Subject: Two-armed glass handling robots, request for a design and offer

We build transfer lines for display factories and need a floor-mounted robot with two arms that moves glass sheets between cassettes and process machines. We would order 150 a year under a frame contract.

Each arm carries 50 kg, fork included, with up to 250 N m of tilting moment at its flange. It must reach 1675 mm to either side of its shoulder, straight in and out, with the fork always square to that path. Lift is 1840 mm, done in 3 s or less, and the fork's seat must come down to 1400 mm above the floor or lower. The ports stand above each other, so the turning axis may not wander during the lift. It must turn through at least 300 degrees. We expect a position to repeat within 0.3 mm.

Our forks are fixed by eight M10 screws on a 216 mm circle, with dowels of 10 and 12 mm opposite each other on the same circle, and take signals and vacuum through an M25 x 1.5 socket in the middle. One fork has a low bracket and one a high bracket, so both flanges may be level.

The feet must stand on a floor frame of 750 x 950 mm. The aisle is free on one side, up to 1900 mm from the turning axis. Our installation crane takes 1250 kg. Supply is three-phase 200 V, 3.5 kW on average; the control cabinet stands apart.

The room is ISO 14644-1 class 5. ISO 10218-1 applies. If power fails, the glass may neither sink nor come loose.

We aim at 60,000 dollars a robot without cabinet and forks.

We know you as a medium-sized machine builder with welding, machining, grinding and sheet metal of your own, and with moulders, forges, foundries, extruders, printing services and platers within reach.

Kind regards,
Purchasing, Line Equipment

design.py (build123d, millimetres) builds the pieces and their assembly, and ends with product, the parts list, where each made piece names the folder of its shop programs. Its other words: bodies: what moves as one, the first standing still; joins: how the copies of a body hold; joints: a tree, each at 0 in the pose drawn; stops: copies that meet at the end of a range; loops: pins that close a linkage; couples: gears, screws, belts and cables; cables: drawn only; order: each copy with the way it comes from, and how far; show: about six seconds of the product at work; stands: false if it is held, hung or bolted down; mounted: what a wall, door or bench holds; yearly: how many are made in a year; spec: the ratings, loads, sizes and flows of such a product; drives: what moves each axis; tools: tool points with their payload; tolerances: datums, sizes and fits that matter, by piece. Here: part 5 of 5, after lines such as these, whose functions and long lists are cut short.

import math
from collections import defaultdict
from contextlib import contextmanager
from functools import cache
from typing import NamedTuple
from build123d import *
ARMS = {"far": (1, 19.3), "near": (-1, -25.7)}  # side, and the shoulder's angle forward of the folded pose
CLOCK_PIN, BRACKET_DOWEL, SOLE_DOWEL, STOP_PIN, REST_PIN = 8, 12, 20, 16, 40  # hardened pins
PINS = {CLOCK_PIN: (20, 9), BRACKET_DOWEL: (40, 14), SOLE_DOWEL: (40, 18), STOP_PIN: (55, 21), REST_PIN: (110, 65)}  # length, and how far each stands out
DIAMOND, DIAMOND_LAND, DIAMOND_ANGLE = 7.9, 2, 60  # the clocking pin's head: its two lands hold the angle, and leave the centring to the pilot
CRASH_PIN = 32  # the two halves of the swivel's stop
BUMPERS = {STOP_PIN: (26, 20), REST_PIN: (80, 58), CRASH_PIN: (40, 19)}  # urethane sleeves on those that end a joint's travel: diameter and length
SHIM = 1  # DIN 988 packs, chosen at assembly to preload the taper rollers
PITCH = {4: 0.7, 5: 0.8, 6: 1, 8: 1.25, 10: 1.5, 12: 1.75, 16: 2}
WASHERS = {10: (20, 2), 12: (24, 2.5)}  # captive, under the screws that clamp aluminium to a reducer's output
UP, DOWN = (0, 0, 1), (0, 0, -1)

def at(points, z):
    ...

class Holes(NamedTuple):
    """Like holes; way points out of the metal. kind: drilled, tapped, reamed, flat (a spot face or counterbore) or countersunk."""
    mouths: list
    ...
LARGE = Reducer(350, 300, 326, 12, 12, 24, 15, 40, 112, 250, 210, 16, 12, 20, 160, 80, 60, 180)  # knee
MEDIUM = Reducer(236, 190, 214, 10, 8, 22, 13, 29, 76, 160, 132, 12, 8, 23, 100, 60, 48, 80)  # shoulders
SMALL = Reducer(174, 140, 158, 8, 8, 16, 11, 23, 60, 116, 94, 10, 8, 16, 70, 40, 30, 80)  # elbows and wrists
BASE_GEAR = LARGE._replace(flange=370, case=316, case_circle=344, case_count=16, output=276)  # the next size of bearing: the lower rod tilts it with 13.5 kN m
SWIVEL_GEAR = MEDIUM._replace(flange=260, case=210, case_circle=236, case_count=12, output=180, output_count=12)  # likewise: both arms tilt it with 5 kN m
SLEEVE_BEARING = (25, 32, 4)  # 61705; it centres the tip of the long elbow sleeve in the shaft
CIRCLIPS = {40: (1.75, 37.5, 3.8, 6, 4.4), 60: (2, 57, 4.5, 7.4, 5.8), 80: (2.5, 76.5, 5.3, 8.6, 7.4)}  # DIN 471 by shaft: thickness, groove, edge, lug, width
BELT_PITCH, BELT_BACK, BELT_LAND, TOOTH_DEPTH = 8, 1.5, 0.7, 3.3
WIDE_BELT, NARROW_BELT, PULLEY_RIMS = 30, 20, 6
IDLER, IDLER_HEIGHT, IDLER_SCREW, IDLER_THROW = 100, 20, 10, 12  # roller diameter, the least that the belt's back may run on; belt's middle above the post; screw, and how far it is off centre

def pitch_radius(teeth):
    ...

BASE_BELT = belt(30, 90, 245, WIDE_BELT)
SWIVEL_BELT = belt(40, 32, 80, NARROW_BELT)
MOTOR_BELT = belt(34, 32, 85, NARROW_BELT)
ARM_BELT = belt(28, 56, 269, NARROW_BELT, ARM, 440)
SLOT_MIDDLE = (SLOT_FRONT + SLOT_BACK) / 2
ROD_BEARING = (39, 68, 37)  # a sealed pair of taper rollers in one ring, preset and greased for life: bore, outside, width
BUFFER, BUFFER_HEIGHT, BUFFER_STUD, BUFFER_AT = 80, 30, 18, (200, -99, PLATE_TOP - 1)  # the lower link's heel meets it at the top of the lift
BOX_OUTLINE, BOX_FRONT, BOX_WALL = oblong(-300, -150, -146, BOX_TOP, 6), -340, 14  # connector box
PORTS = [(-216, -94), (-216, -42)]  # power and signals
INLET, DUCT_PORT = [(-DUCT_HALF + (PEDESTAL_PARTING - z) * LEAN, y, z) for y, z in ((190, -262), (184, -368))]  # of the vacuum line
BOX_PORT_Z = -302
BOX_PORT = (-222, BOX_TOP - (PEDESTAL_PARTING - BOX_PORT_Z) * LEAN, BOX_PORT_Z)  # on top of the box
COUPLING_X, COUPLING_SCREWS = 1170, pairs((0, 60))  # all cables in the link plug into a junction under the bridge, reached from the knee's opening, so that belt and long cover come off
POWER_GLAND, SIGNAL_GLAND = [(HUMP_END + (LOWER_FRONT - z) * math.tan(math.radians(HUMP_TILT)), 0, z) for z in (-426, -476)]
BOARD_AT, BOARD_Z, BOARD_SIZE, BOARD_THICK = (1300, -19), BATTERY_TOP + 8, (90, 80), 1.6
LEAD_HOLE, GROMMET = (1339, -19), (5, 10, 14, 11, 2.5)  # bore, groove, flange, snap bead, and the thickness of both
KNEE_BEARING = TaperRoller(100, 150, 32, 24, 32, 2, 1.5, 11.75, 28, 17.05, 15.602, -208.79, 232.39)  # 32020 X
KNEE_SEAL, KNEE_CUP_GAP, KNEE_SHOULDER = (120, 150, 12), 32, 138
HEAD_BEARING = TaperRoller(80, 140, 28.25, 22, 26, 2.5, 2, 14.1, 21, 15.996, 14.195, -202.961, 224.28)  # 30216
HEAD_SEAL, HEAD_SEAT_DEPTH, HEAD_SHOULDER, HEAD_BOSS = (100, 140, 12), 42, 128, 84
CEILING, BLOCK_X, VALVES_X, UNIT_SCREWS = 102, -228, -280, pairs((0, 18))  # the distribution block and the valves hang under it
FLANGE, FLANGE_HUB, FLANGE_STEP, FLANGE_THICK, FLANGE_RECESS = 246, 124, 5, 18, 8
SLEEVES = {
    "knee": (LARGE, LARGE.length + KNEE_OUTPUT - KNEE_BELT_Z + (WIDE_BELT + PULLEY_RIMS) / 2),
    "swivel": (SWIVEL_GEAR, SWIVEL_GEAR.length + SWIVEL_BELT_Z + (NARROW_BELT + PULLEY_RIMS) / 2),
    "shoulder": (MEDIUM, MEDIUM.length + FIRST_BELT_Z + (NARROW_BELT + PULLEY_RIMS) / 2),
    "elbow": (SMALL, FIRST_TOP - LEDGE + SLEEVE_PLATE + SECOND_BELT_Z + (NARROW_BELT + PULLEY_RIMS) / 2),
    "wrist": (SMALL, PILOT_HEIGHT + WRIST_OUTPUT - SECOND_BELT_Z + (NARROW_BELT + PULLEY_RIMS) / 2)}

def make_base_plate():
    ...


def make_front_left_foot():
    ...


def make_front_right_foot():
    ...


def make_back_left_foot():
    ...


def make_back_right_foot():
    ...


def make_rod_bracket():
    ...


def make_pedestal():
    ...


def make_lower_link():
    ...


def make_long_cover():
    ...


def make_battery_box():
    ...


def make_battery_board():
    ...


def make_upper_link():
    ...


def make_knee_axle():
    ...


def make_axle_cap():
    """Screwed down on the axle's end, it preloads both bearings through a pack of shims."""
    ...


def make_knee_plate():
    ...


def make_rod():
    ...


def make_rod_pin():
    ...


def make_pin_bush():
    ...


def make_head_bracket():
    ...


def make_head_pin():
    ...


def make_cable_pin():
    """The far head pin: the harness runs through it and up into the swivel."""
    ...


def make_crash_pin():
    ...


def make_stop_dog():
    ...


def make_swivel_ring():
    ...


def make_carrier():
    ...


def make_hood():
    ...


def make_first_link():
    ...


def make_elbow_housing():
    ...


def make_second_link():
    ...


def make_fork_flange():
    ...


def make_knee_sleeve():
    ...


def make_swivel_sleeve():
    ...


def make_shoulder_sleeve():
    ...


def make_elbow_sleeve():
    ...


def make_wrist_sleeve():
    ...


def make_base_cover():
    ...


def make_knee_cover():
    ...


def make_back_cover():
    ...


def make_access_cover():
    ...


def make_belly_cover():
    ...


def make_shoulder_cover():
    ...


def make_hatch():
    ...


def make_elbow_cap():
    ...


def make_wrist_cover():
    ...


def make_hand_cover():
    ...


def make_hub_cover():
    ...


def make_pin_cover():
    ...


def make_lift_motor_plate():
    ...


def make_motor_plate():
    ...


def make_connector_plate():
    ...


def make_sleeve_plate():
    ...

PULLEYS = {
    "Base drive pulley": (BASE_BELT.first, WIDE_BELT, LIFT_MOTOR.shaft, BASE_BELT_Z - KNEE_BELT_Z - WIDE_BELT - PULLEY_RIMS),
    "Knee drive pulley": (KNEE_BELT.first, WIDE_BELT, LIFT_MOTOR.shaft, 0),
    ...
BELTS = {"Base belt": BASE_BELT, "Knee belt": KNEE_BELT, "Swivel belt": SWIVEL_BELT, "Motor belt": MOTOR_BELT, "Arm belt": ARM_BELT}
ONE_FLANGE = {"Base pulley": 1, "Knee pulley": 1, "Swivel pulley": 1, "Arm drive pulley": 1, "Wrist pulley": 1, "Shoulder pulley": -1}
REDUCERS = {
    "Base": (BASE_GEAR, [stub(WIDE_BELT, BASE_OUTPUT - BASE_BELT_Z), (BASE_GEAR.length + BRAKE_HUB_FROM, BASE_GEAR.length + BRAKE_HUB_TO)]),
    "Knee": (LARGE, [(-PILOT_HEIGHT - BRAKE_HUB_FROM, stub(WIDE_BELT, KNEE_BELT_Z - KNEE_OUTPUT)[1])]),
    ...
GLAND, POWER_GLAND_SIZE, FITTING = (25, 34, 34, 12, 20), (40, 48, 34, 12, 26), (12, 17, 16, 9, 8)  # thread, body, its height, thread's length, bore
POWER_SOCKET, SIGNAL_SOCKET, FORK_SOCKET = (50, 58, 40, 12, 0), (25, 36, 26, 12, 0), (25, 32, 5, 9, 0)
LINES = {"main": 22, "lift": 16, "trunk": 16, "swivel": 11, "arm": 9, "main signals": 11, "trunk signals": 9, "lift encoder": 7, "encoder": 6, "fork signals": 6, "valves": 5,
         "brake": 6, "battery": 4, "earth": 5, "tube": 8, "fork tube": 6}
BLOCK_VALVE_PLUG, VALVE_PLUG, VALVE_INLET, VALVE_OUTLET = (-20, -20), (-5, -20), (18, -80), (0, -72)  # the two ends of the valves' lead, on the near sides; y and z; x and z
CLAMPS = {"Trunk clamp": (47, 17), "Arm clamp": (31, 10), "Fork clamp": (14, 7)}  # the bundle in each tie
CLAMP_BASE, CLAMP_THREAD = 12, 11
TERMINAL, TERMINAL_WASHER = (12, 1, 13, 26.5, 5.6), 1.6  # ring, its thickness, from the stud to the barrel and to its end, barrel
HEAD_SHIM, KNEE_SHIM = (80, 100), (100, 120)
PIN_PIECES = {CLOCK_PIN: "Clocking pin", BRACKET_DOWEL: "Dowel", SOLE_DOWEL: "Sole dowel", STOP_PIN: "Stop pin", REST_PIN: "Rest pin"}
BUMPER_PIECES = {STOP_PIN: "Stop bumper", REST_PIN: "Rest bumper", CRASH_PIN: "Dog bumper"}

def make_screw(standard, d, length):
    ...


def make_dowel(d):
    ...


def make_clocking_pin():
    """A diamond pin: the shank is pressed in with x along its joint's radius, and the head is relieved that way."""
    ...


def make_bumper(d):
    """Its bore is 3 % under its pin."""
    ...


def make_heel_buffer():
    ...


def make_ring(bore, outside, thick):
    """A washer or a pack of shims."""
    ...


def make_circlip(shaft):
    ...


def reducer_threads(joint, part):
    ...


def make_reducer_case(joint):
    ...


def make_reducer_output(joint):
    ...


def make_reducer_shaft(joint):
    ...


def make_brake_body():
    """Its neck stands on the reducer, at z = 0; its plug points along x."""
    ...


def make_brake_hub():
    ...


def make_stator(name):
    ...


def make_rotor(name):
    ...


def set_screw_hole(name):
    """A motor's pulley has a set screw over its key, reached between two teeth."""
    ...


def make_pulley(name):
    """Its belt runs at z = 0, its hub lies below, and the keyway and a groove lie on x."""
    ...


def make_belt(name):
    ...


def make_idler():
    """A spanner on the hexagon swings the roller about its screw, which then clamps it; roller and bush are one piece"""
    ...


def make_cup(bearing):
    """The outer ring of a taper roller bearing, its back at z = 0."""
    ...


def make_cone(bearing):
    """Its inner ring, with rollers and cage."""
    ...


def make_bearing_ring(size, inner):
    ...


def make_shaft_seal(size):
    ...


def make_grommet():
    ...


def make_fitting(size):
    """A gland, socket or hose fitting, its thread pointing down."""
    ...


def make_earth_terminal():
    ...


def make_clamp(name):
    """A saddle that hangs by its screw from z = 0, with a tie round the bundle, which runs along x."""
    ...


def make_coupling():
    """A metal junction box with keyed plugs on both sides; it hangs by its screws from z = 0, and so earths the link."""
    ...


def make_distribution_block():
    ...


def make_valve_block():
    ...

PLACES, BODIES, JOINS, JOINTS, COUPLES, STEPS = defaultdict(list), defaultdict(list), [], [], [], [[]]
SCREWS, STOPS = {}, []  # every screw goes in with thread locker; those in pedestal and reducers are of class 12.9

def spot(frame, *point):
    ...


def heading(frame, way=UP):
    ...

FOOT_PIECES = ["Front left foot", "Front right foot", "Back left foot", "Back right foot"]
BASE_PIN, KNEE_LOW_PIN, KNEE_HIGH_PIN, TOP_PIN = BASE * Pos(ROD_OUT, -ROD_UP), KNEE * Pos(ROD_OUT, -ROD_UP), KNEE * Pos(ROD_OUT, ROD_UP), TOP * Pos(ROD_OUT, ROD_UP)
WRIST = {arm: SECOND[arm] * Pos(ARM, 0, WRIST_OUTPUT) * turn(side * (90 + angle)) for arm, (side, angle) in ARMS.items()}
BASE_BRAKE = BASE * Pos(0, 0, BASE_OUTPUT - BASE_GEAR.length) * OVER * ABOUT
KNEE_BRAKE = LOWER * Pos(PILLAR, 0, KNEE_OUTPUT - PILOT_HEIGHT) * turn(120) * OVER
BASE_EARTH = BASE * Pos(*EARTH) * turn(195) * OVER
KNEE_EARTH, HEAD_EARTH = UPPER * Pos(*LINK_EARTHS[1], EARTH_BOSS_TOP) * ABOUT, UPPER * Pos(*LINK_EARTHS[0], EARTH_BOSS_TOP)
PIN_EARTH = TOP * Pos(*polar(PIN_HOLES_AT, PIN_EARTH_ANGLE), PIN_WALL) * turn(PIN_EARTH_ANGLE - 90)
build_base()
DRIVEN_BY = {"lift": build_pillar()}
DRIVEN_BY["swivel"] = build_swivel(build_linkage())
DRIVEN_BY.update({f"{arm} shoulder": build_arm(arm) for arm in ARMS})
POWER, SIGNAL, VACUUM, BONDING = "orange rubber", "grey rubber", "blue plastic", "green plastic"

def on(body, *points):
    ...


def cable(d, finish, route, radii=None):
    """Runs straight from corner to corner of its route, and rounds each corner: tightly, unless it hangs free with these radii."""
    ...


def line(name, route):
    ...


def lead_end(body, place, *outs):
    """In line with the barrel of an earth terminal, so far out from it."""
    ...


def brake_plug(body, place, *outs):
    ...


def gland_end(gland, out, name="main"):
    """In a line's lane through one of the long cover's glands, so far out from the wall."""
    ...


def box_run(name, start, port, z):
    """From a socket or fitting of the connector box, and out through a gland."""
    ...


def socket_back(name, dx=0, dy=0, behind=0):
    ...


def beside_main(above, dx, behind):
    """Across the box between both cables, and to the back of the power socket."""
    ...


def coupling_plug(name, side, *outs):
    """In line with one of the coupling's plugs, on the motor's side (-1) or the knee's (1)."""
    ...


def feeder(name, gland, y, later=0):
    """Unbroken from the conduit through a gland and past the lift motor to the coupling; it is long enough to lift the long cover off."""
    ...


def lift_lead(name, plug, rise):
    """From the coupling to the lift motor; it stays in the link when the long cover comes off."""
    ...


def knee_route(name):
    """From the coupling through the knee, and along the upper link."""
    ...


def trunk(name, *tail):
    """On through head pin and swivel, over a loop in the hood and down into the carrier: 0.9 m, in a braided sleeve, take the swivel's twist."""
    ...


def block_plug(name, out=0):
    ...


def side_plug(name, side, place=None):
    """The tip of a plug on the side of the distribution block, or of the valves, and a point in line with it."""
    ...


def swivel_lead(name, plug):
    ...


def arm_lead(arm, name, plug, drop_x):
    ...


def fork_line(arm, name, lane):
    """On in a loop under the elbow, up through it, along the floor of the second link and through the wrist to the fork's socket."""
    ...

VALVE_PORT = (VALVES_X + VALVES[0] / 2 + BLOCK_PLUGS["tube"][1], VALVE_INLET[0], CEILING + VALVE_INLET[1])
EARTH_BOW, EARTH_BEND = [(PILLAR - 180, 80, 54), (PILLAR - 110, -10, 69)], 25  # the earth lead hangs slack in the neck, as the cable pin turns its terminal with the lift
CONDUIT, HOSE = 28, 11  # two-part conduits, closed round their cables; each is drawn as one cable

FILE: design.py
CABLES = [
    box_run("main", socket_back("power"), PORTS[0], socket_back("power")[2]),
    box_run("main signals", socket_back("signal"), PORTS[1], socket_back("signal")[2]),
    box_run("tube", (BOX_PORT[0], BOX_PORT[1] - FITTING[3], BOX_PORT_Z), PORTS[1], BOX_PORT_Z),
    line("earth", lead_end("base", BASE_EARTH, 0, 10) + beside_main(20, -9, 30)),
    line("brake", brake_plug("base", BASE_BRAKE, 0, 18) + beside_main(32, 9, 46)),
    line("tube", on("base", (INLET[0] + FITTING[3], *INLET[1:]), (-5, *INLET[1:]), (-5, *DUCT_PORT[1:]), (DUCT_PORT[0] + FITTING[3], *DUCT_PORT[1:]))),
    cable(HOSE, "black rubber", on("base", (DUCT_PORT[0] - FITTING[2], *DUCT_PORT[1:]), (-95, *DUCT_PORT[1:]), (-175, 115, -362), (BOX_PORT[0], 50, BOX_PORT[2]), (BOX_PORT[0], BOX_PORT[1] + FITTING[2], BOX_PORT[2])), (80, 150, 50)),
    cable(CONDUIT, "black rubber", on("base", (*PORTS[0], BOX_FRONT - GLAND[2]), (*PORTS[0], -505), (50, -58, -480)) + on("lower link", gland_end(POWER_GLAND, 120), gland_end(POWER_GLAND, GLAND[2])), (90, 500, 400)),
    cable(CONDUIT, "black rubber", on("base", (*PORTS[1], BOX_FRONT - GLAND[2]), (*PORTS[1], -512), (70, -26, -500)) + on("lower link", gland_end(SIGNAL_GLAND, 120), gland_end(SIGNAL_GLAND, GLAND[2])), (90, 500, 400)),
    feeder("main", POWER_GLAND, -72),
    feeder("main signals", SIGNAL_GLAND, 76),
    feeder("tube", SIGNAL_GLAND, 64, 6),
    lift_lead("lift", 0, 140),
    lift_lead("lift encoder", 1, 118),
    line("brake", on("lower link", *coupling_plug("brake", 1, 0, 60)) + brake_plug("lower link", KNEE_BRAKE * Pos(0, 0, 100), 24) + brake_plug("lower link", KNEE_BRAKE, 24, 0)),
    line("battery", on("lower link", *coupling_plug("battery", 1, 0, 20), (1280, -100, -250), (LEAD_HOLE[0], -70, -270), (*LEAD_HOLE, -325), (*LEAD_HOLE, BOARD_Z + BOARD_THICK + 6))),
    trunk("trunk", block_plug("trunk")),
    trunk("trunk signals", block_plug("trunk signals")),
    trunk("tube", (-150, 25, 33), (-195, *VALVE_PORT[1:]), VALVE_PORT),
    line("earth", knee_route("earth") + lead_end("upper link", KNEE_EARTH, 20, 0)),
    cable(LINES["earth"], BONDING, lead_end("upper link", HEAD_EARTH, 0, 20) + on("upper link", *EARTH_BOW) + lead_end("head", PIN_EARTH, 14, 0), [EARTH_BEND] * 4),
    line("valves", on("carrier", *side_plug("valves", -1, BLOCK_VALVE_PLUG), *side_plug("valves", -1, VALVE_PLUG)[::-1])),
    swivel_lead("swivel", 0),
    swivel_lead("encoder", 1)]
for arm in ARMS:
    CABLES += [arm_lead(arm, "arm", 0, 838), arm_lead(arm, "encoder", 1, 802), fork_line(arm, "fork signals", -3.5), fork_line(arm, "fork tube", 3.5)]


# ================================================================ the product
def copies(piece, shape):
    return [place * shape for place in PLACES[piece]]


def made(folder, material, finish):
    return {"folder": folder, "material": material, "finish": finish}


def bought(name, material, finish, grams, threads=None):
    return {"bought": name, "material": material, "finish": finish, "grams": grams, **({"threads": threads} if threads else {})}


def male_thread(d, pitch, length):
    return [{"male": True, "d": d, "pitch": pitch, "from": [0, 0, 0], "to": [0, 0, -length]}]


def female_threads(*sets):
    return [{"male": False, "d": holes.d, "pitch": PITCH[holes.d], "from": list(mouth), "to": list(Vector(mouth) - Vector(holes.way) * holes.depth)} for holes in sets if holes for mouth in holes.mouths]


WHITE, DARK, BRIGHT = "#e9e8ee paint", "#33322f paint", "nickel"
IRON, CAST_ALLOY, STEEL, PLATE_STEEL, ROD_STEEL, SHEET_ALLOY = "ductile iron", "aluminium A356", "steel C45", "mild steel S235", "structural steel S355", "aluminium 5052-H32"
MADE = {
    (IRON, WHITE): ["Base plate", "Pedestal", "Rod bracket", "Lower link", "Knee axle", "Knee plate", "Head bracket"],
    (CAST_ALLOY, WHITE): ["Long cover", "Upper link", "Carrier", "Hood", "First link", "Elbow housing", "Second link"],
    (PLATE_STEEL, DARK): FOOT_PIECES,
    (ROD_STEEL, WHITE): ["Rod"],
    (ROD_STEEL, "#4a4540 nickel"): ["Crash pin"],
    (PLATE_STEEL, "zinc steel"): ["Lift motor plate", "Motor plate", "Sleeve plate", "Connector plate"],
    (STEEL, "#4a4540 nickel"): ["Rod pin"],
    (STEEL, BRIGHT): ["Pin bush", "Head pin", "Cable pin", "Axle cap", "Stop dog", "Fork flange"],
    ("aluminium 6061-T6", DARK): ["Swivel ring"],
    (SHEET_ALLOY, DARK): ["Base cover", "Knee cover", "Access cover", "Back cover", "Hub cover", "Pin cover", "Wrist cover"],
    (SHEET_ALLOY, WHITE): ["Belly cover", "Shoulder cover", "Hatch", "Hand cover", "Elbow cap"],
    ("acetal (POM)", "white plastic"): [f"{joint.capitalize()} sleeve" for joint in SLEEVES],
    ("PA12", WHITE): ["Battery box"],
    ("FR4", "green plastic"): ["Battery board"]}
PIECES = {piece: made(piece.lower().replace(" ", "_"), material, finish) for (material, finish), names in MADE.items() for piece in names}
PIECES["Bright rod pin"] = made("rod_pin", STEEL, BRIGHT)
PIECES.update({piece: {"bought": f"{standard} {'M' * (standard != 'TAPPING')}{d}x{length}", "finish": "black steel"} for piece, (standard, d, length) in SCREWS.items()})
PIECES["Cap screw M6x12"]["finish"] = "zinc steel"  # the earth screws
for piece, (standard, d, length) in SCREWS.items():
    if standard == "ISO10644":
        PIECES[piece] = bought(f"socket cap screw M{d} x {length}, class 12.9, with captive hardened washer, ISO 10644", "alloy steel", "black steel", round(0.006 * d * d * (length + 3 * d)), male_thread(d, PITCH[d], length - WASHERS[d][1]))
REDUCER_DATA = {BASE_GEAR: (60000, 6800, 12250, 14500), LARGE: (50000, 6800, 12250, 11000), SWIVEL_GEAR: (21000, 1500, 3700, 5600), MEDIUM: (16000, 1200, 3000, 4000), SMALL: (6500, 400, 1000, 1600)}
for joint, (gear, _) in REDUCERS.items():
    grams, torque, peak, tilting = REDUCER_DATA[gear]
    name = f"cycloidal reducer {gear.flange}, {gear.ratio + 1} to 1, {torque} N m, peak {peak}, tilting {tilting}, sealed, greased for life, hollow shaft, {joint.lower()} version"
    for part, share in (("case", 0.47), ("output", 0.45), ("shaft", 0.08)):
        PIECES[f"{joint} reducer {part}"] = bought(name, "alloy steel", "ground steel" if part != "case" else "blackened steel", round(share * grams), female_threads(*reducer_threads(joint, part)))
MOTOR_DATA = {"Lift": ("7.5 kW, 48 N m, 24 V brake of 50 N m", 35000), "Swivel": ("1.8 kW, 11.5 N m, 24 V brake of 20 N m", 11000), "Arm": ("850 W, 5.4 N m", 6000)}
for name, (rating, grams) in MOTOR_DATA.items():
    for part, share, finish in (("stator", 0.75, "black paint"), ("rotor", 0.25, "ground steel")):
        PIECES[f"{name} motor {part}"] = bought(f"AC servo motor 200 V {rating}, 3000 rpm at most, absolute encoder, thermal protector", "steel", finish, round(share * grams))
for name, (teeth, width, bore, _) in PULLEYS.items():
    PIECES[name] = bought(f"timing pulley HTD 8M, {teeth} teeth, {width} mm belt, {'one flange' if name in ONE_FLANGE else 'two flanges'}, bore {bore}, keyway", "aluminium 6061", "aluminium", round(0.0027 * math.pi * ((pitch_radius(teeth) - 2) ** 2 - bore ** 2 / 4) * (width + PULLEY_RIMS)), female_threads(set_screw_hole(name)))
for name, loop in BELTS.items():
    PIECES[name] = {**bought(f"timing belt HTD 8M, {loop.width} wide, urethane on high-flex steel cord, endless, {loop.teeth * BELT_PITCH} long, {loop.teeth} teeth", "TPU", "black rubber", round(0.05 * loop.width * loop.teeth)), "flexible": True}
for shaft, (thick, groove, _, _, width) in CIRCLIPS.items():
    PIECES[f"Circlip {shaft}"] = {**bought(f"shaft circlip DIN 471 {shaft} x {thick}", "spring steel", "blackened spring steel", round(0.02 * groove * width * thick)), "flexible": True}
for d, name in PIN_PIECES.items():
    kind = f"diamond locating pin {d} m6 x {PINS[d][0]}, head {DIAMOND} x {PINS[d][1]}, steel" if d == CLOCK_PIN else f"dowel pin {d} m6 x {PINS[d][0]}, steel" + ", ISO 8734" * (d != REST_PIN)
    PIECES[name] = bought(f"hardened {kind}", "hardened steel, 60 HRC", "ground steel", round(0.0062 * d * d * PINS[d][0]))

for d, (outside, length) in BUMPERS.items():
    PIECES[BUMPER_PIECES[d]] = bought(f"urethane bumper sleeve {d} x {outside} x {length}, 90 Shore A", "TPU", "black rubber", round(0.00094 * (outside ** 2 - d ** 2) * length))
for name, (wide, _) in CLAMPS.items():
    PIECES[name] = bought(f"cable tie saddle {wide} wide, M5 insert, with tie", "PA6", "white plastic", 8, female_threads(Holes([(0, 0, 0)], UP, 5, CLAMP_THREAD)))
PIECES.update({
    "Heel buffer": bought(f"rubber stop buffer {BUFFER} x {BUFFER_HEIGHT} on a steel plate, M12 stud", "rubber", "black rubber", 330, male_thread(12, PITCH[12], BUFFER_STUD)),
    **{name: bought(f"shim ring {bore} x {outside} x {SHIM}, steel, DIN 988", "steel", "steel", grams) for name, (bore, outside), grams in (("Head shim", HEAD_SHIM, 22), ("Knee shim", KNEE_SHIM, 27))},
    "Idler": bought(f"belt idler roller {IDLER} x 36, aluminium, on sealed ball bearings, eccentric bush for M10", "aluminium", "aluminium", 900),
    **{f"Joint brake {part}": bought("spring-applied holding brake 24 V 55 W, 60 N m, bore 80, with pulse encoder", "steel", finish, grams) for part, finish, grams in (("body", "blackened steel", 5600), ("hub", "ground steel", 1100))},
    **{f"Rod bearing {ring}": bought("double-row taper roller bearing 39 x 68 x 37, sealed, preset, greased for life, static 130 kN", "bearing steel 100Cr6", "ground steel", grams) for ring, grams in (("cup", 250), ("cone", 270))},
    **{f"Sleeve bearing {ring} ring": bought("thin ball bearing 61705, 25 x 32 x 4, sealed", "bearing steel 100Cr6", "ground steel", 4) for ring in ("outer", "inner")},
    **{f"Head bearing {ring}": bought("taper roller bearing 30216, 80 x 140 x 28.25", "bearing steel 100Cr6", "ground steel", grams) for ring, grams in (("cup", 520), ("cone", 1100))},
    **{f"Knee bearing {ring}": bought("taper roller bearing 32020 X, 100 x 150 x 32, static 280 kN", "bearing steel 100Cr6", "ground steel", grams) for ring, grams in (("cup", 560), ("cone", 1330))},
    "Earth washer": bought("serrated lock washer 6.4 x 12, which cuts through paint", "spring steel", "zinc steel", 1),
    "Earth terminal": bought("crimp ring terminal M6, 4-6 mm2", "copper, tinned", "tin", 2),
    "Coupling": bought("plug-in junction box, 11 keyed ways: 600 V, contacts of 100 A and 50 A, signals, back-up, earth and 8 mm tube", "aluminium", "aluminium", 900, female_threads(Holes(at(COUPLING_SCREWS, 0), UP, 5, CLAMP_THREAD))),
    **{name: bought("rotary shaft seal {} x {} x {}, type A, nbr".format(*size), "rubber", "black rubber", 150) for name, size in (("Shaft seal", HEAD_SEAL), ("Knee seal", KNEE_SEAL))},
    "Grommet": bought("push-in rubber grommet, bore 5, for a 10 mm hole in 3 mm sheet", "rubber", "black rubber", 1),
    "Conduit gland": bought("split conduit gland M25 x 1.5, nylon, for a cable with its plug on", "PA6", "black plastic", 30, male_thread(GLAND[0], 1.5, GLAND[3])),
    "Power gland": bought("split conduit gland M40 x 1.5, nylon, for a cable with its plug on", "PA6", "black plastic", 60, male_thread(POWER_GLAND_SIZE[0], 1.5, POWER_GLAND_SIZE[3])),
    "Power socket": bought("keyed circular panel socket M50 x 1.5, 600 V, 4 pins of 100 A, 4 of 50 A and 14 of 22 A", "brass", "nickel", 520, male_thread(POWER_SOCKET[0], 1.5, POWER_SOCKET[3])),
    "Signal socket": bought("keyed circular panel socket M25 x 1.5, 60 V, 32 pins of 3 A", "brass", "nickel", 110, male_thread(SIGNAL_SOCKET[0], 1.5, SIGNAL_SOCKET[3])),
    "Fork socket": bought("keyed hybrid socket M25 x 1.5, 8 pins and a vacuum port", "brass", "nickel", 45, male_thread(FORK_SOCKET[0], 1.5, FORK_SOCKET[3])),
    "Hose fitting": bought("hose fitting M12 x 1.5, 8 mm tube", "brass", "black plastic", 20, male_thread(FITTING[0], 1.5, FITTING[3])),
    **{piece: bought(name, material, finish, grams, female_threads(Holes(at(UNIT_SCREWS, 0), UP, 5, CLAMP_THREAD))) for piece, name, material, finish, grams in (
        ("Distribution block", "plug-in distribution block, 11 keyed sockets with their plugs, 600 V, contacts of 50 A", "PA6", "grey plastic", 800),
        ("Valve block", "twin latching vacuum valve 24 V 2 W with pressure switches", "aluminium", "aluminium", 400))}})

EFFICIENCY, TOP_RPM = 0.85, 3000


def drive(joint, motor, ratio, gear, share, brake):
    """Rated and peak torque are the motor's, or less if that is all the busiest reducer bears of its share."""
    rated, peak = [round(min(torque * ratio * EFFICIENCY, borne / share)) for torque, borne in zip(motor, REDUCER_DATA[gear][1:])]
    return {"joint": joint, "by": DRIVEN_BY[joint], "rated": rated, "peak": peak, "speed": round(TOP_RPM * 6 / ratio), "brake": brake}


def stroke(**angles):
    return {f"{arm} shoulder": round(ARMS[arm][0] * (angle - ARMS[arm][1]), 1) for arm, angle in angles.items()}


if __name__ == "__main__":
    assembly = Compound(children=[
        *copies("Base plate", make_base_plate()),  # Base plate
        *copies("Pedestal", make_pedestal()),  # Pedestal
        *copies("Front left foot", make_front_left_foot()),  # Front left foot
        *copies("Front right foot", make_front_right_foot()),  # Front right foot
        *copies("Back left foot", make_back_left_foot()),  # Back left foot
        *copies("Back right foot", make_back_right_foot()),  # Back right foot
        *copies("Base cover", make_base_cover()),  # Base cover
        *copies("Lower link", make_lower_link()),  # Lower link
        *copies("Upper link", make_upper_link()),  # Upper link
        *copies("Knee sleeve", make_knee_sleeve()),  # Knee sleeve
        *copies("Access cover", make_access_cover()),  # Access cover
        *copies("Lift motor plate", make_lift_motor_plate()),  # Lift motor plate
        *copies("Back cover", make_back_cover()),  # Back cover
        *copies("Long cover", make_long_cover()),  # Long cover
        *copies("Battery box", make_battery_box()),  # Battery box
        *copies("Battery board", make_battery_board()),  # Battery board
        *copies("Knee cover", make_knee_cover()),  # Knee cover
        *copies("Knee plate", make_knee_plate()),  # Knee plate
        *copies("Rod bracket", make_rod_bracket()),  # Rod bracket
        *copies("Rod", make_rod()),  # Rod
        *copies("Rod pin", make_rod_pin()),  # Rod pin
        *copies("Pin bush", make_pin_bush()),  # Pin bush
        *copies("Bright rod pin", make_rod_pin()),  # Bright rod pin
        *copies("Head bracket", make_head_bracket()),  # Head bracket
        *copies("Head pin", make_head_pin()),  # Head pin
        *copies("Cable pin", make_cable_pin()),  # Cable pin
        *copies("Swivel sleeve", make_swivel_sleeve()),  # Swivel sleeve
        *copies("Swivel ring", make_swivel_ring()),  # Swivel ring
        *copies("Carrier", make_carrier()),  # Carrier
        *copies("Belly cover", make_belly_cover()),  # Belly cover
        *copies("Motor plate", make_motor_plate()),  # Motor plate
        *copies("Hood", make_hood()),  # Hood
        *copies("Shoulder sleeve", make_shoulder_sleeve()),  # Shoulder sleeve
        *copies("Second link", make_second_link()),  # Second link
        *copies("Wrist sleeve", make_wrist_sleeve()),  # Wrist sleeve
        *copies("Hatch", make_hatch()),  # Hatch
        *copies("Wrist cover", make_wrist_cover()),  # Wrist cover
        *copies("Elbow cap", make_elbow_cap()),  # Elbow cap
        *copies("Fork flange", make_fork_flange()),  # Fork flange
        *copies("First link", make_first_link()),  # First link
        *copies("Sleeve plate", make_sleeve_plate()),  # Sleeve plate
        *copies("Elbow sleeve", make_elbow_sleeve()),  # Elbow sleeve
        *copies("Elbow housing", make_elbow_housing()),  # Elbow housing
        *copies("Shoulder cover", make_shoulder_cover()),  # Shoulder cover
        *copies("Hand cover", make_hand_cover()),  # Hand cover
        *copies("Pin cover", make_pin_cover()),  # Pin cover
        *copies("Knee axle", make_knee_axle()),  # Knee axle
        *copies("Axle cap", make_axle_cap()),  # Axle cap
        *copies("Hub cover", make_hub_cover()),  # Hub cover
        *copies("Crash pin", make_crash_pin()),  # Crash pin
        *copies("Stop dog", make_stop_dog()),  # Stop dog
        *copies("Connector plate", make_connector_plate()),  # Connector plate
        *copies("Dowel", make_dowel(BRACKET_DOWEL)),  # Dowel
        *copies("Sole dowel", make_dowel(SOLE_DOWEL)),  # Sole dowel
        *copies("Clocking pin", make_clocking_pin()),  # Clocking pin
        *copies("Stop pin", make_dowel(STOP_PIN)),  # Stop pin
        *copies("Rest pin", make_dowel(REST_PIN)),  # Rest pin
        *copies("Stop bumper", make_bumper(STOP_PIN)),  # Stop bumper
        *copies("Rest bumper", make_bumper(REST_PIN)),  # Rest bumper
        *copies("Dog bumper", make_bumper(CRASH_PIN)),  # Dog bumper
        *copies("Heel buffer", make_heel_buffer()),  # Heel buffer
        *copies("Power socket", make_fitting(POWER_SOCKET)),  # Power socket
        *copies("Signal socket", make_fitting(SIGNAL_SOCKET)),  # Signal socket
        *copies("Earth washer", make_ring(6.4, TERMINAL[0], TERMINAL_WASHER)),  # Earth washer
        *copies("Earth terminal", make_earth_terminal()),  # Earth terminal
        *copies("Conduit gland", make_fitting(GLAND)),  # Conduit gland
        *copies("Power gland", make_fitting(POWER_GLAND_SIZE)),  # Power gland
        *copies("Hose fitting", make_fitting(FITTING)),  # Hose fitting
        *copies("Base reducer shaft", make_reducer_shaft("Base")),  # Base reducer shaft
        *copies("Base reducer output", make_reducer_output("Base")),  # Base reducer output
        *copies("Base reducer case", make_reducer_case("Base")),  # Base reducer case
        *copies("Joint brake body", make_brake_body()),  # Joint brake body
        *copies("Joint brake hub", make_brake_hub()),  # Joint brake hub
        *copies("Coupling", make_coupling()),  # Coupling
        *copies("Base pulley", make_pulley("Base pulley")),  # Base pulley
        *copies("Circlip 80", make_circlip(80)),  # Circlip 80
        *copies("Knee reducer shaft", make_reducer_shaft("Knee")),  # Knee reducer shaft
        *copies("Knee reducer output", make_reducer_output("Knee")),  # Knee reducer output
        *copies("Knee reducer case", make_reducer_case("Knee")),  # Knee reducer case
        *copies("Head bearing cup", make_cup(HEAD_BEARING)),  # Head bearing cup
        *copies("Head bearing cone", make_cone(HEAD_BEARING)),  # Head bearing cone
        *copies("Head shim", make_ring(*HEAD_SHIM, SHIM)),  # Head shim
        *copies("Shaft seal", make_shaft_seal(HEAD_SEAL)),  # Shaft seal
        *copies("Trunk clamp", make_clamp("Trunk clamp")),  # Trunk clamp
        *copies("Knee pulley", make_pulley("Knee pulley")),  # Knee pulley
        *copies("Lift motor stator", make_stator("Lift")),  # Lift motor stator
        *copies("Lift motor rotor", make_rotor("Lift")),  # Lift motor rotor
        *copies("Knee drive pulley", make_pulley("Knee drive pulley")),  # Knee drive pulley
        *copies("Base drive pulley", make_pulley("Base drive pulley")),  # Base drive pulley
        *copies("Base belt", make_belt("Base belt")),  # Base belt
        *copies("Knee belt", make_belt("Knee belt")),  # Knee belt
        *copies("Idler", make_idler()),  # Idler
        *copies("Grommet", make_grommet()),  # Grommet
        *copies("Knee bearing cup", make_cup(KNEE_BEARING)),  # Knee bearing cup
        *copies("Knee bearing cone", make_cone(KNEE_BEARING)),  # Knee bearing cone
        *copies("Knee seal", make_shaft_seal(KNEE_SEAL)),  # Knee seal
        *copies("Knee shim", make_ring(*KNEE_SHIM, SHIM)),  # Knee shim
        *copies("Rod bearing cup", make_bearing_ring(ROD_BEARING, False)),  # Rod bearing cup
        *copies("Rod bearing cone", make_bearing_ring(ROD_BEARING, True)),  # Rod bearing cone
        *copies("Sleeve bearing outer ring", make_bearing_ring(SLEEVE_BEARING, False)),  # Sleeve bearing outer ring
        *copies("Sleeve bearing inner ring", make_bearing_ring(SLEEVE_BEARING, True)),  # Sleeve bearing inner ring
        *copies("Swivel reducer shaft", make_reducer_shaft("Swivel")),  # Swivel reducer shaft
        *copies("Swivel reducer output", make_reducer_output("Swivel")),  # Swivel reducer output
        *copies("Swivel reducer case", make_reducer_case("Swivel")),  # Swivel reducer case
        *copies("Distribution block", make_distribution_block()),  # Distribution block
        *copies("Valve block", make_valve_block()),  # Valve block
        *copies("Swivel pulley", make_pulley("Swivel pulley")),  # Swivel pulley
        *copies("Circlip 60", make_circlip(60)),  # Circlip 60
        *copies("Swivel motor stator", make_stator("Swivel")),  # Swivel motor stator
        *copies("Swivel motor rotor", make_rotor("Swivel")),  # Swivel motor rotor
        *copies("Motor pulley", make_pulley("Motor pulley")),  # Motor pulley
        *copies("Swivel belt", make_belt("Swivel belt")),  # Swivel belt
        *copies("Shoulder reducer shaft", make_reducer_shaft("Shoulder")),  # Shoulder reducer shaft
        *copies("Shoulder reducer output", make_reducer_output("Shoulder")),  # Shoulder reducer output
        *copies("Shoulder reducer case", make_reducer_case("Shoulder")),  # Shoulder reducer case
        *copies("Fork clamp", make_clamp("Fork clamp")),  # Fork clamp
        *copies("Elbow reducer shaft", make_reducer_shaft("Elbow")),  # Elbow reducer shaft
        *copies("Elbow reducer output", make_reducer_output("Elbow")),  # Elbow reducer output
        *copies("Elbow reducer case", make_reducer_case("Elbow")),  # Elbow reducer case
        *copies("Wrist reducer shaft", make_reducer_shaft("Wrist")),  # Wrist reducer shaft
        *copies("Wrist reducer output", make_reducer_output("Wrist")),  # Wrist reducer output
        *copies("Wrist reducer case", make_reducer_case("Wrist")),  # Wrist reducer case
        *copies("Elbow pulley", make_pulley("Elbow pulley")),  # Elbow pulley
        *copies("Circlip 40", make_circlip(40)),  # Circlip 40
        *copies("Wrist pulley", make_pulley("Wrist pulley")),  # Wrist pulley
        *copies("Arm belt", make_belt("Arm belt")),  # Arm belt
        *copies("Fork socket", make_fitting(FORK_SOCKET)),  # Fork socket
        *copies("Arm clamp", make_clamp("Arm clamp")),  # Arm clamp
        *copies("Arm drive pulley", make_pulley("Arm drive pulley")),  # Arm drive pulley
        *copies("Arm motor stator", make_stator("Arm")),  # Arm motor stator
        *copies("Arm motor rotor", make_rotor("Arm")),  # Arm motor rotor
        *copies("Motor belt", make_belt("Motor belt")),  # Motor belt
        *copies("Shoulder pulley", make_pulley("Shoulder pulley")),  # Shoulder pulley
        *copies("Countersunk screw M5x16", make_screw("ISO10642", 5, 16)),  # Countersunk screw M5x16
        *copies("Countersunk screw M5x20", make_screw("ISO10642", 5, 20)),  # Countersunk screw M5x20
        *copies("Countersunk screw M5x25", make_screw("ISO10642", 5, 25)),  # Countersunk screw M5x25
        *copies("Countersunk screw M5x30", make_screw("ISO10642", 5, 30)),  # Countersunk screw M5x30
        *copies("Countersunk screw M8x25", make_screw("ISO10642", 8, 25)),  # Countersunk screw M8x25
        *copies("Washer screw M10x35", make_screw("ISO10644", 10, 35)),  # Washer screw M10x35
        *copies("Washer screw M12x45", make_screw("ISO10644", 12, 45)),  # Washer screw M12x45
        *copies("Set screw M6x8", make_screw("ISO4026", 6, 8)),  # Set screw M6x8
        *copies("Set screw M8x10", make_screw("ISO4026", 8, 10)),  # Set screw M8x10
        *copies("Cap screw M5x10", make_screw("ISO4762", 5, 10)),  # Cap screw M5x10
        *copies("Cap screw M5x16", make_screw("ISO4762", 5, 16)),  # Cap screw M5x16
        *copies("Cap screw M5x20", make_screw("ISO4762", 5, 20)),  # Cap screw M5x20
        *copies("Cap screw M6x12", make_screw("ISO4762", 6, 12)),  # Cap screw M6x12
        *copies("Cap screw M6x16", make_screw("ISO4762", 6, 16)),  # Cap screw M6x16
        *copies("Cap screw M6x20", make_screw("ISO4762", 6, 20)),  # Cap screw M6x20
        *copies("Cap screw M6x55", make_screw("ISO4762", 6, 55)),  # Cap screw M6x55
        *copies("Cap screw M8x20", make_screw("ISO4762", 8, 20)),  # Cap screw M8x20
        *copies("Cap screw M8x25", make_screw("ISO4762", 8, 25)),  # Cap screw M8x25
        *copies("Cap screw M10x25", make_screw("ISO4762", 10, 25)),  # Cap screw M10x25
        *copies("Cap screw M10x30", make_screw("ISO4762", 10, 30)),  # Cap screw M10x30
        *copies("Cap screw M10x35", make_screw("ISO4762", 10, 35)),  # Cap screw M10x35
        *copies("Cap screw M10x60", make_screw("ISO4762", 10, 60)),  # Cap screw M10x60
        *copies("Cap screw M12x30", make_screw("ISO4762", 12, 30)),  # Cap screw M12x30
        *copies("Cap screw M12x40", make_screw("ISO4762", 12, 40)),  # Cap screw M12x40
        *copies("Cap screw M12x45", make_screw("ISO4762", 12, 45)),  # Cap screw M12x45
        *copies("Cap screw M16x40", make_screw("ISO4762", 16, 40)),  # Cap screw M16x40
        *copies("Cap screw M16x45", make_screw("ISO4762", 16, 45)),  # Cap screw M16x45
        *copies("Button screw M5x10", make_screw("ISO7380", 5, 10)),  # Button screw M5x10
        *copies("Tapping screw 2.9x6.5", make_screw("TAPPING", 2.9, 6.5)),  # Tapping screw 2.9x6.5
    ])

product = {
    "name": "Cleanroom dual-arm glass transfer robot",
    "yearly": 150,
    "pieces": PIECES,
    "bodies": dict(BODIES),
    "joins": JOINS,
    "joints": JOINTS,
    "loops": [{"between": [bar, body], "at": spot(pin, 0, 0, SLOT_MIDDLE), "axis": heading(pin)} for bar, body, pin in (("lower rod", "knee plate", KNEE_LOW_PIN), ("upper rod", "head", TOP_PIN))],
    "couples": COUPLES,
    "tolerances": {"together": [["Base plate", "Pedestal"]]},
    "stops": STOPS,
    "drives": [
        drive("lift", (48, 119), LARGE.ratio * BASE_BELT.second / BASE_BELT.first, LARGE, 0.37, True),  # the base joint's torque and twice the knee's, as one
        drive("swivel", (11.5, 28.7), SWIVEL_GEAR.ratio * SWIVEL_BELT.first / SWIVEL_BELT.second, SWIVEL_GEAR, 1, True),
        *[drive(f"{arm} shoulder", (5.4, 13.8), MEDIUM.ratio * ARM_BELT.second / ARM_BELT.first * MOTOR_BELT.first / MOTOR_BELT.second, SMALL, 0.44, False) for arm in ARMS]],
    "tools": [{"on": f"Fork flange-{k}", "at": spot(WRIST[arm], 0, 0, FLANGE_THICK), "payload_kg": 50} for k, arm in enumerate(ARMS, 1)],
    # Breaker, fuses of the 24 V rails, amplifiers with their overload trips, brake outputs and the two-channel stop are in the controller's cabinet.
    # An emergency stop or a power cut is a stop of category 1: the amplifiers brake into their resistors, the lift at 2.5 m/s2, in 0.55 s from full speed.
    # A capacitor buffer holds the 24 V meanwhile. Then the motor brakes fall in and the torque is cut; safety timers let the joint brakes follow 0.8 s after the stop.
    # If the ramp fails, the lift motor's brake falls in alone, once the lift stands or sinks: 50 N m against 32 of weight, on 0.033 kg m2, give 2.8 m/s2.
    # The safety board counts the pulses of both joint brakes against the lift's encoder; if a belt jumps or parts, only the brake behind it falls in at once.
    # Each joint brake holds 60 N m, against 36 on the knee's shaft and 24 on the base's, so the pillar stands with a belt or the motor out.
    # Were the cable cut, all three would give 110 N m and 1.8 times the sizing load: far under yield, and within the twofold tilt that the reducers bear in a stop.
    # The knee's reducer would then bear 14.5 kN m for a moment, over its peak of 12.25, which is still to be cleared with its maker.
    # The safety board also limits each speed toward the ends of its range. The valves latch, and keep the glass held.
    # Power socket, 200 V three-phase from four amplifiers, and 24 V 7.5 A for four brakes, by a 22 mm cable, unbroken through the lower conduit to the coupling:
    #   lift motor, limited to 46 A and 83 A peak, and its brake: 100 A contacts, 6 mm2 cores for 150 C, 16 mm cable from the coupling;
    #   swivel motor, 17 A and 42 A, and its brake: 50 A contacts, 2.5 mm2 cores, 16 mm trunk to the distribution block, then an 11 mm cable;
    #   both arm motors, 7 A and 17 A: contacts of 22 A or more, 1 mm2 cores in the same trunk, then 9 mm cables;
    #   joint brakes, 2.3 A each, with their pulse lines: 6 mm leads, from the socket to the base's and from the coupling to the knee's;
    #   earth: 6 mm2 leads to screws of their own, from the socket to the pedestal, from the coupling to the upper link and on to the cable pin;
    #   a core to each motor's frame bonds the link that it stands in.
    # Signal socket, 5 V 0.7 A for the encoders and the motors' protectors, and 24 V 1 A for valves and sensors, by an 11 mm cable through the upper conduit to the coupling:
    #   lift encoder: 7 mm cable; swivel and arm encoders: 9 mm trunk to the block, then 6 mm cables;
    #   vacuum valves and pressure switches: 5 mm lead from the block; fork sensors: 6 mm cables to the fork sockets.
    # Encoder back-up, 3.4 V 0.1 mA from the battery board's two 3.6 V cells: 4 mm lead to the coupling, where it joins the encoder lines.
    # All lines from the coupling on are torsion cable for 360 degrees a metre; the swivel asks 190, shoulder and elbow about 300.
    # Vacuum: inlet on the pedestal's duct, hose to the connector box, upper conduit, 8 mm tube to the valves, 6 mm tubes to the fork sockets; the tubes stand under cables
    "cables": CABLES,
    "order": STEPS[0],
    "show": [
        {"move": {"lift": -12, **stroke(far=-20, near=-20)}, "seconds": 1},
        {"move": stroke(far=65), "seconds": 0.9},
        {"move": {"lift": -11}, "seconds": 0.3},
        {"move": stroke(far=-20), "seconds": 0.9},
        {"move": {"lift": 20, "swivel": 90}, "seconds": 1.3},
        {"move": stroke(near=65), "seconds": 0.9},
        {"move": {"lift": 0, "swivel": 0, **stroke(**{arm: angle for arm, (_, angle) in ARMS.items()})}, "seconds": 1.4}],
    "stands": False,  # eight M20 studs, set in the floor beforehand, pass through feet and base plate; it hangs in the crane until their nuts are on
    "mounted": [f"{piece}-1" for piece in FOOT_PIECES],
    "spec": {"grams": 1110000, "volts": 200, "watts": 3500},
}
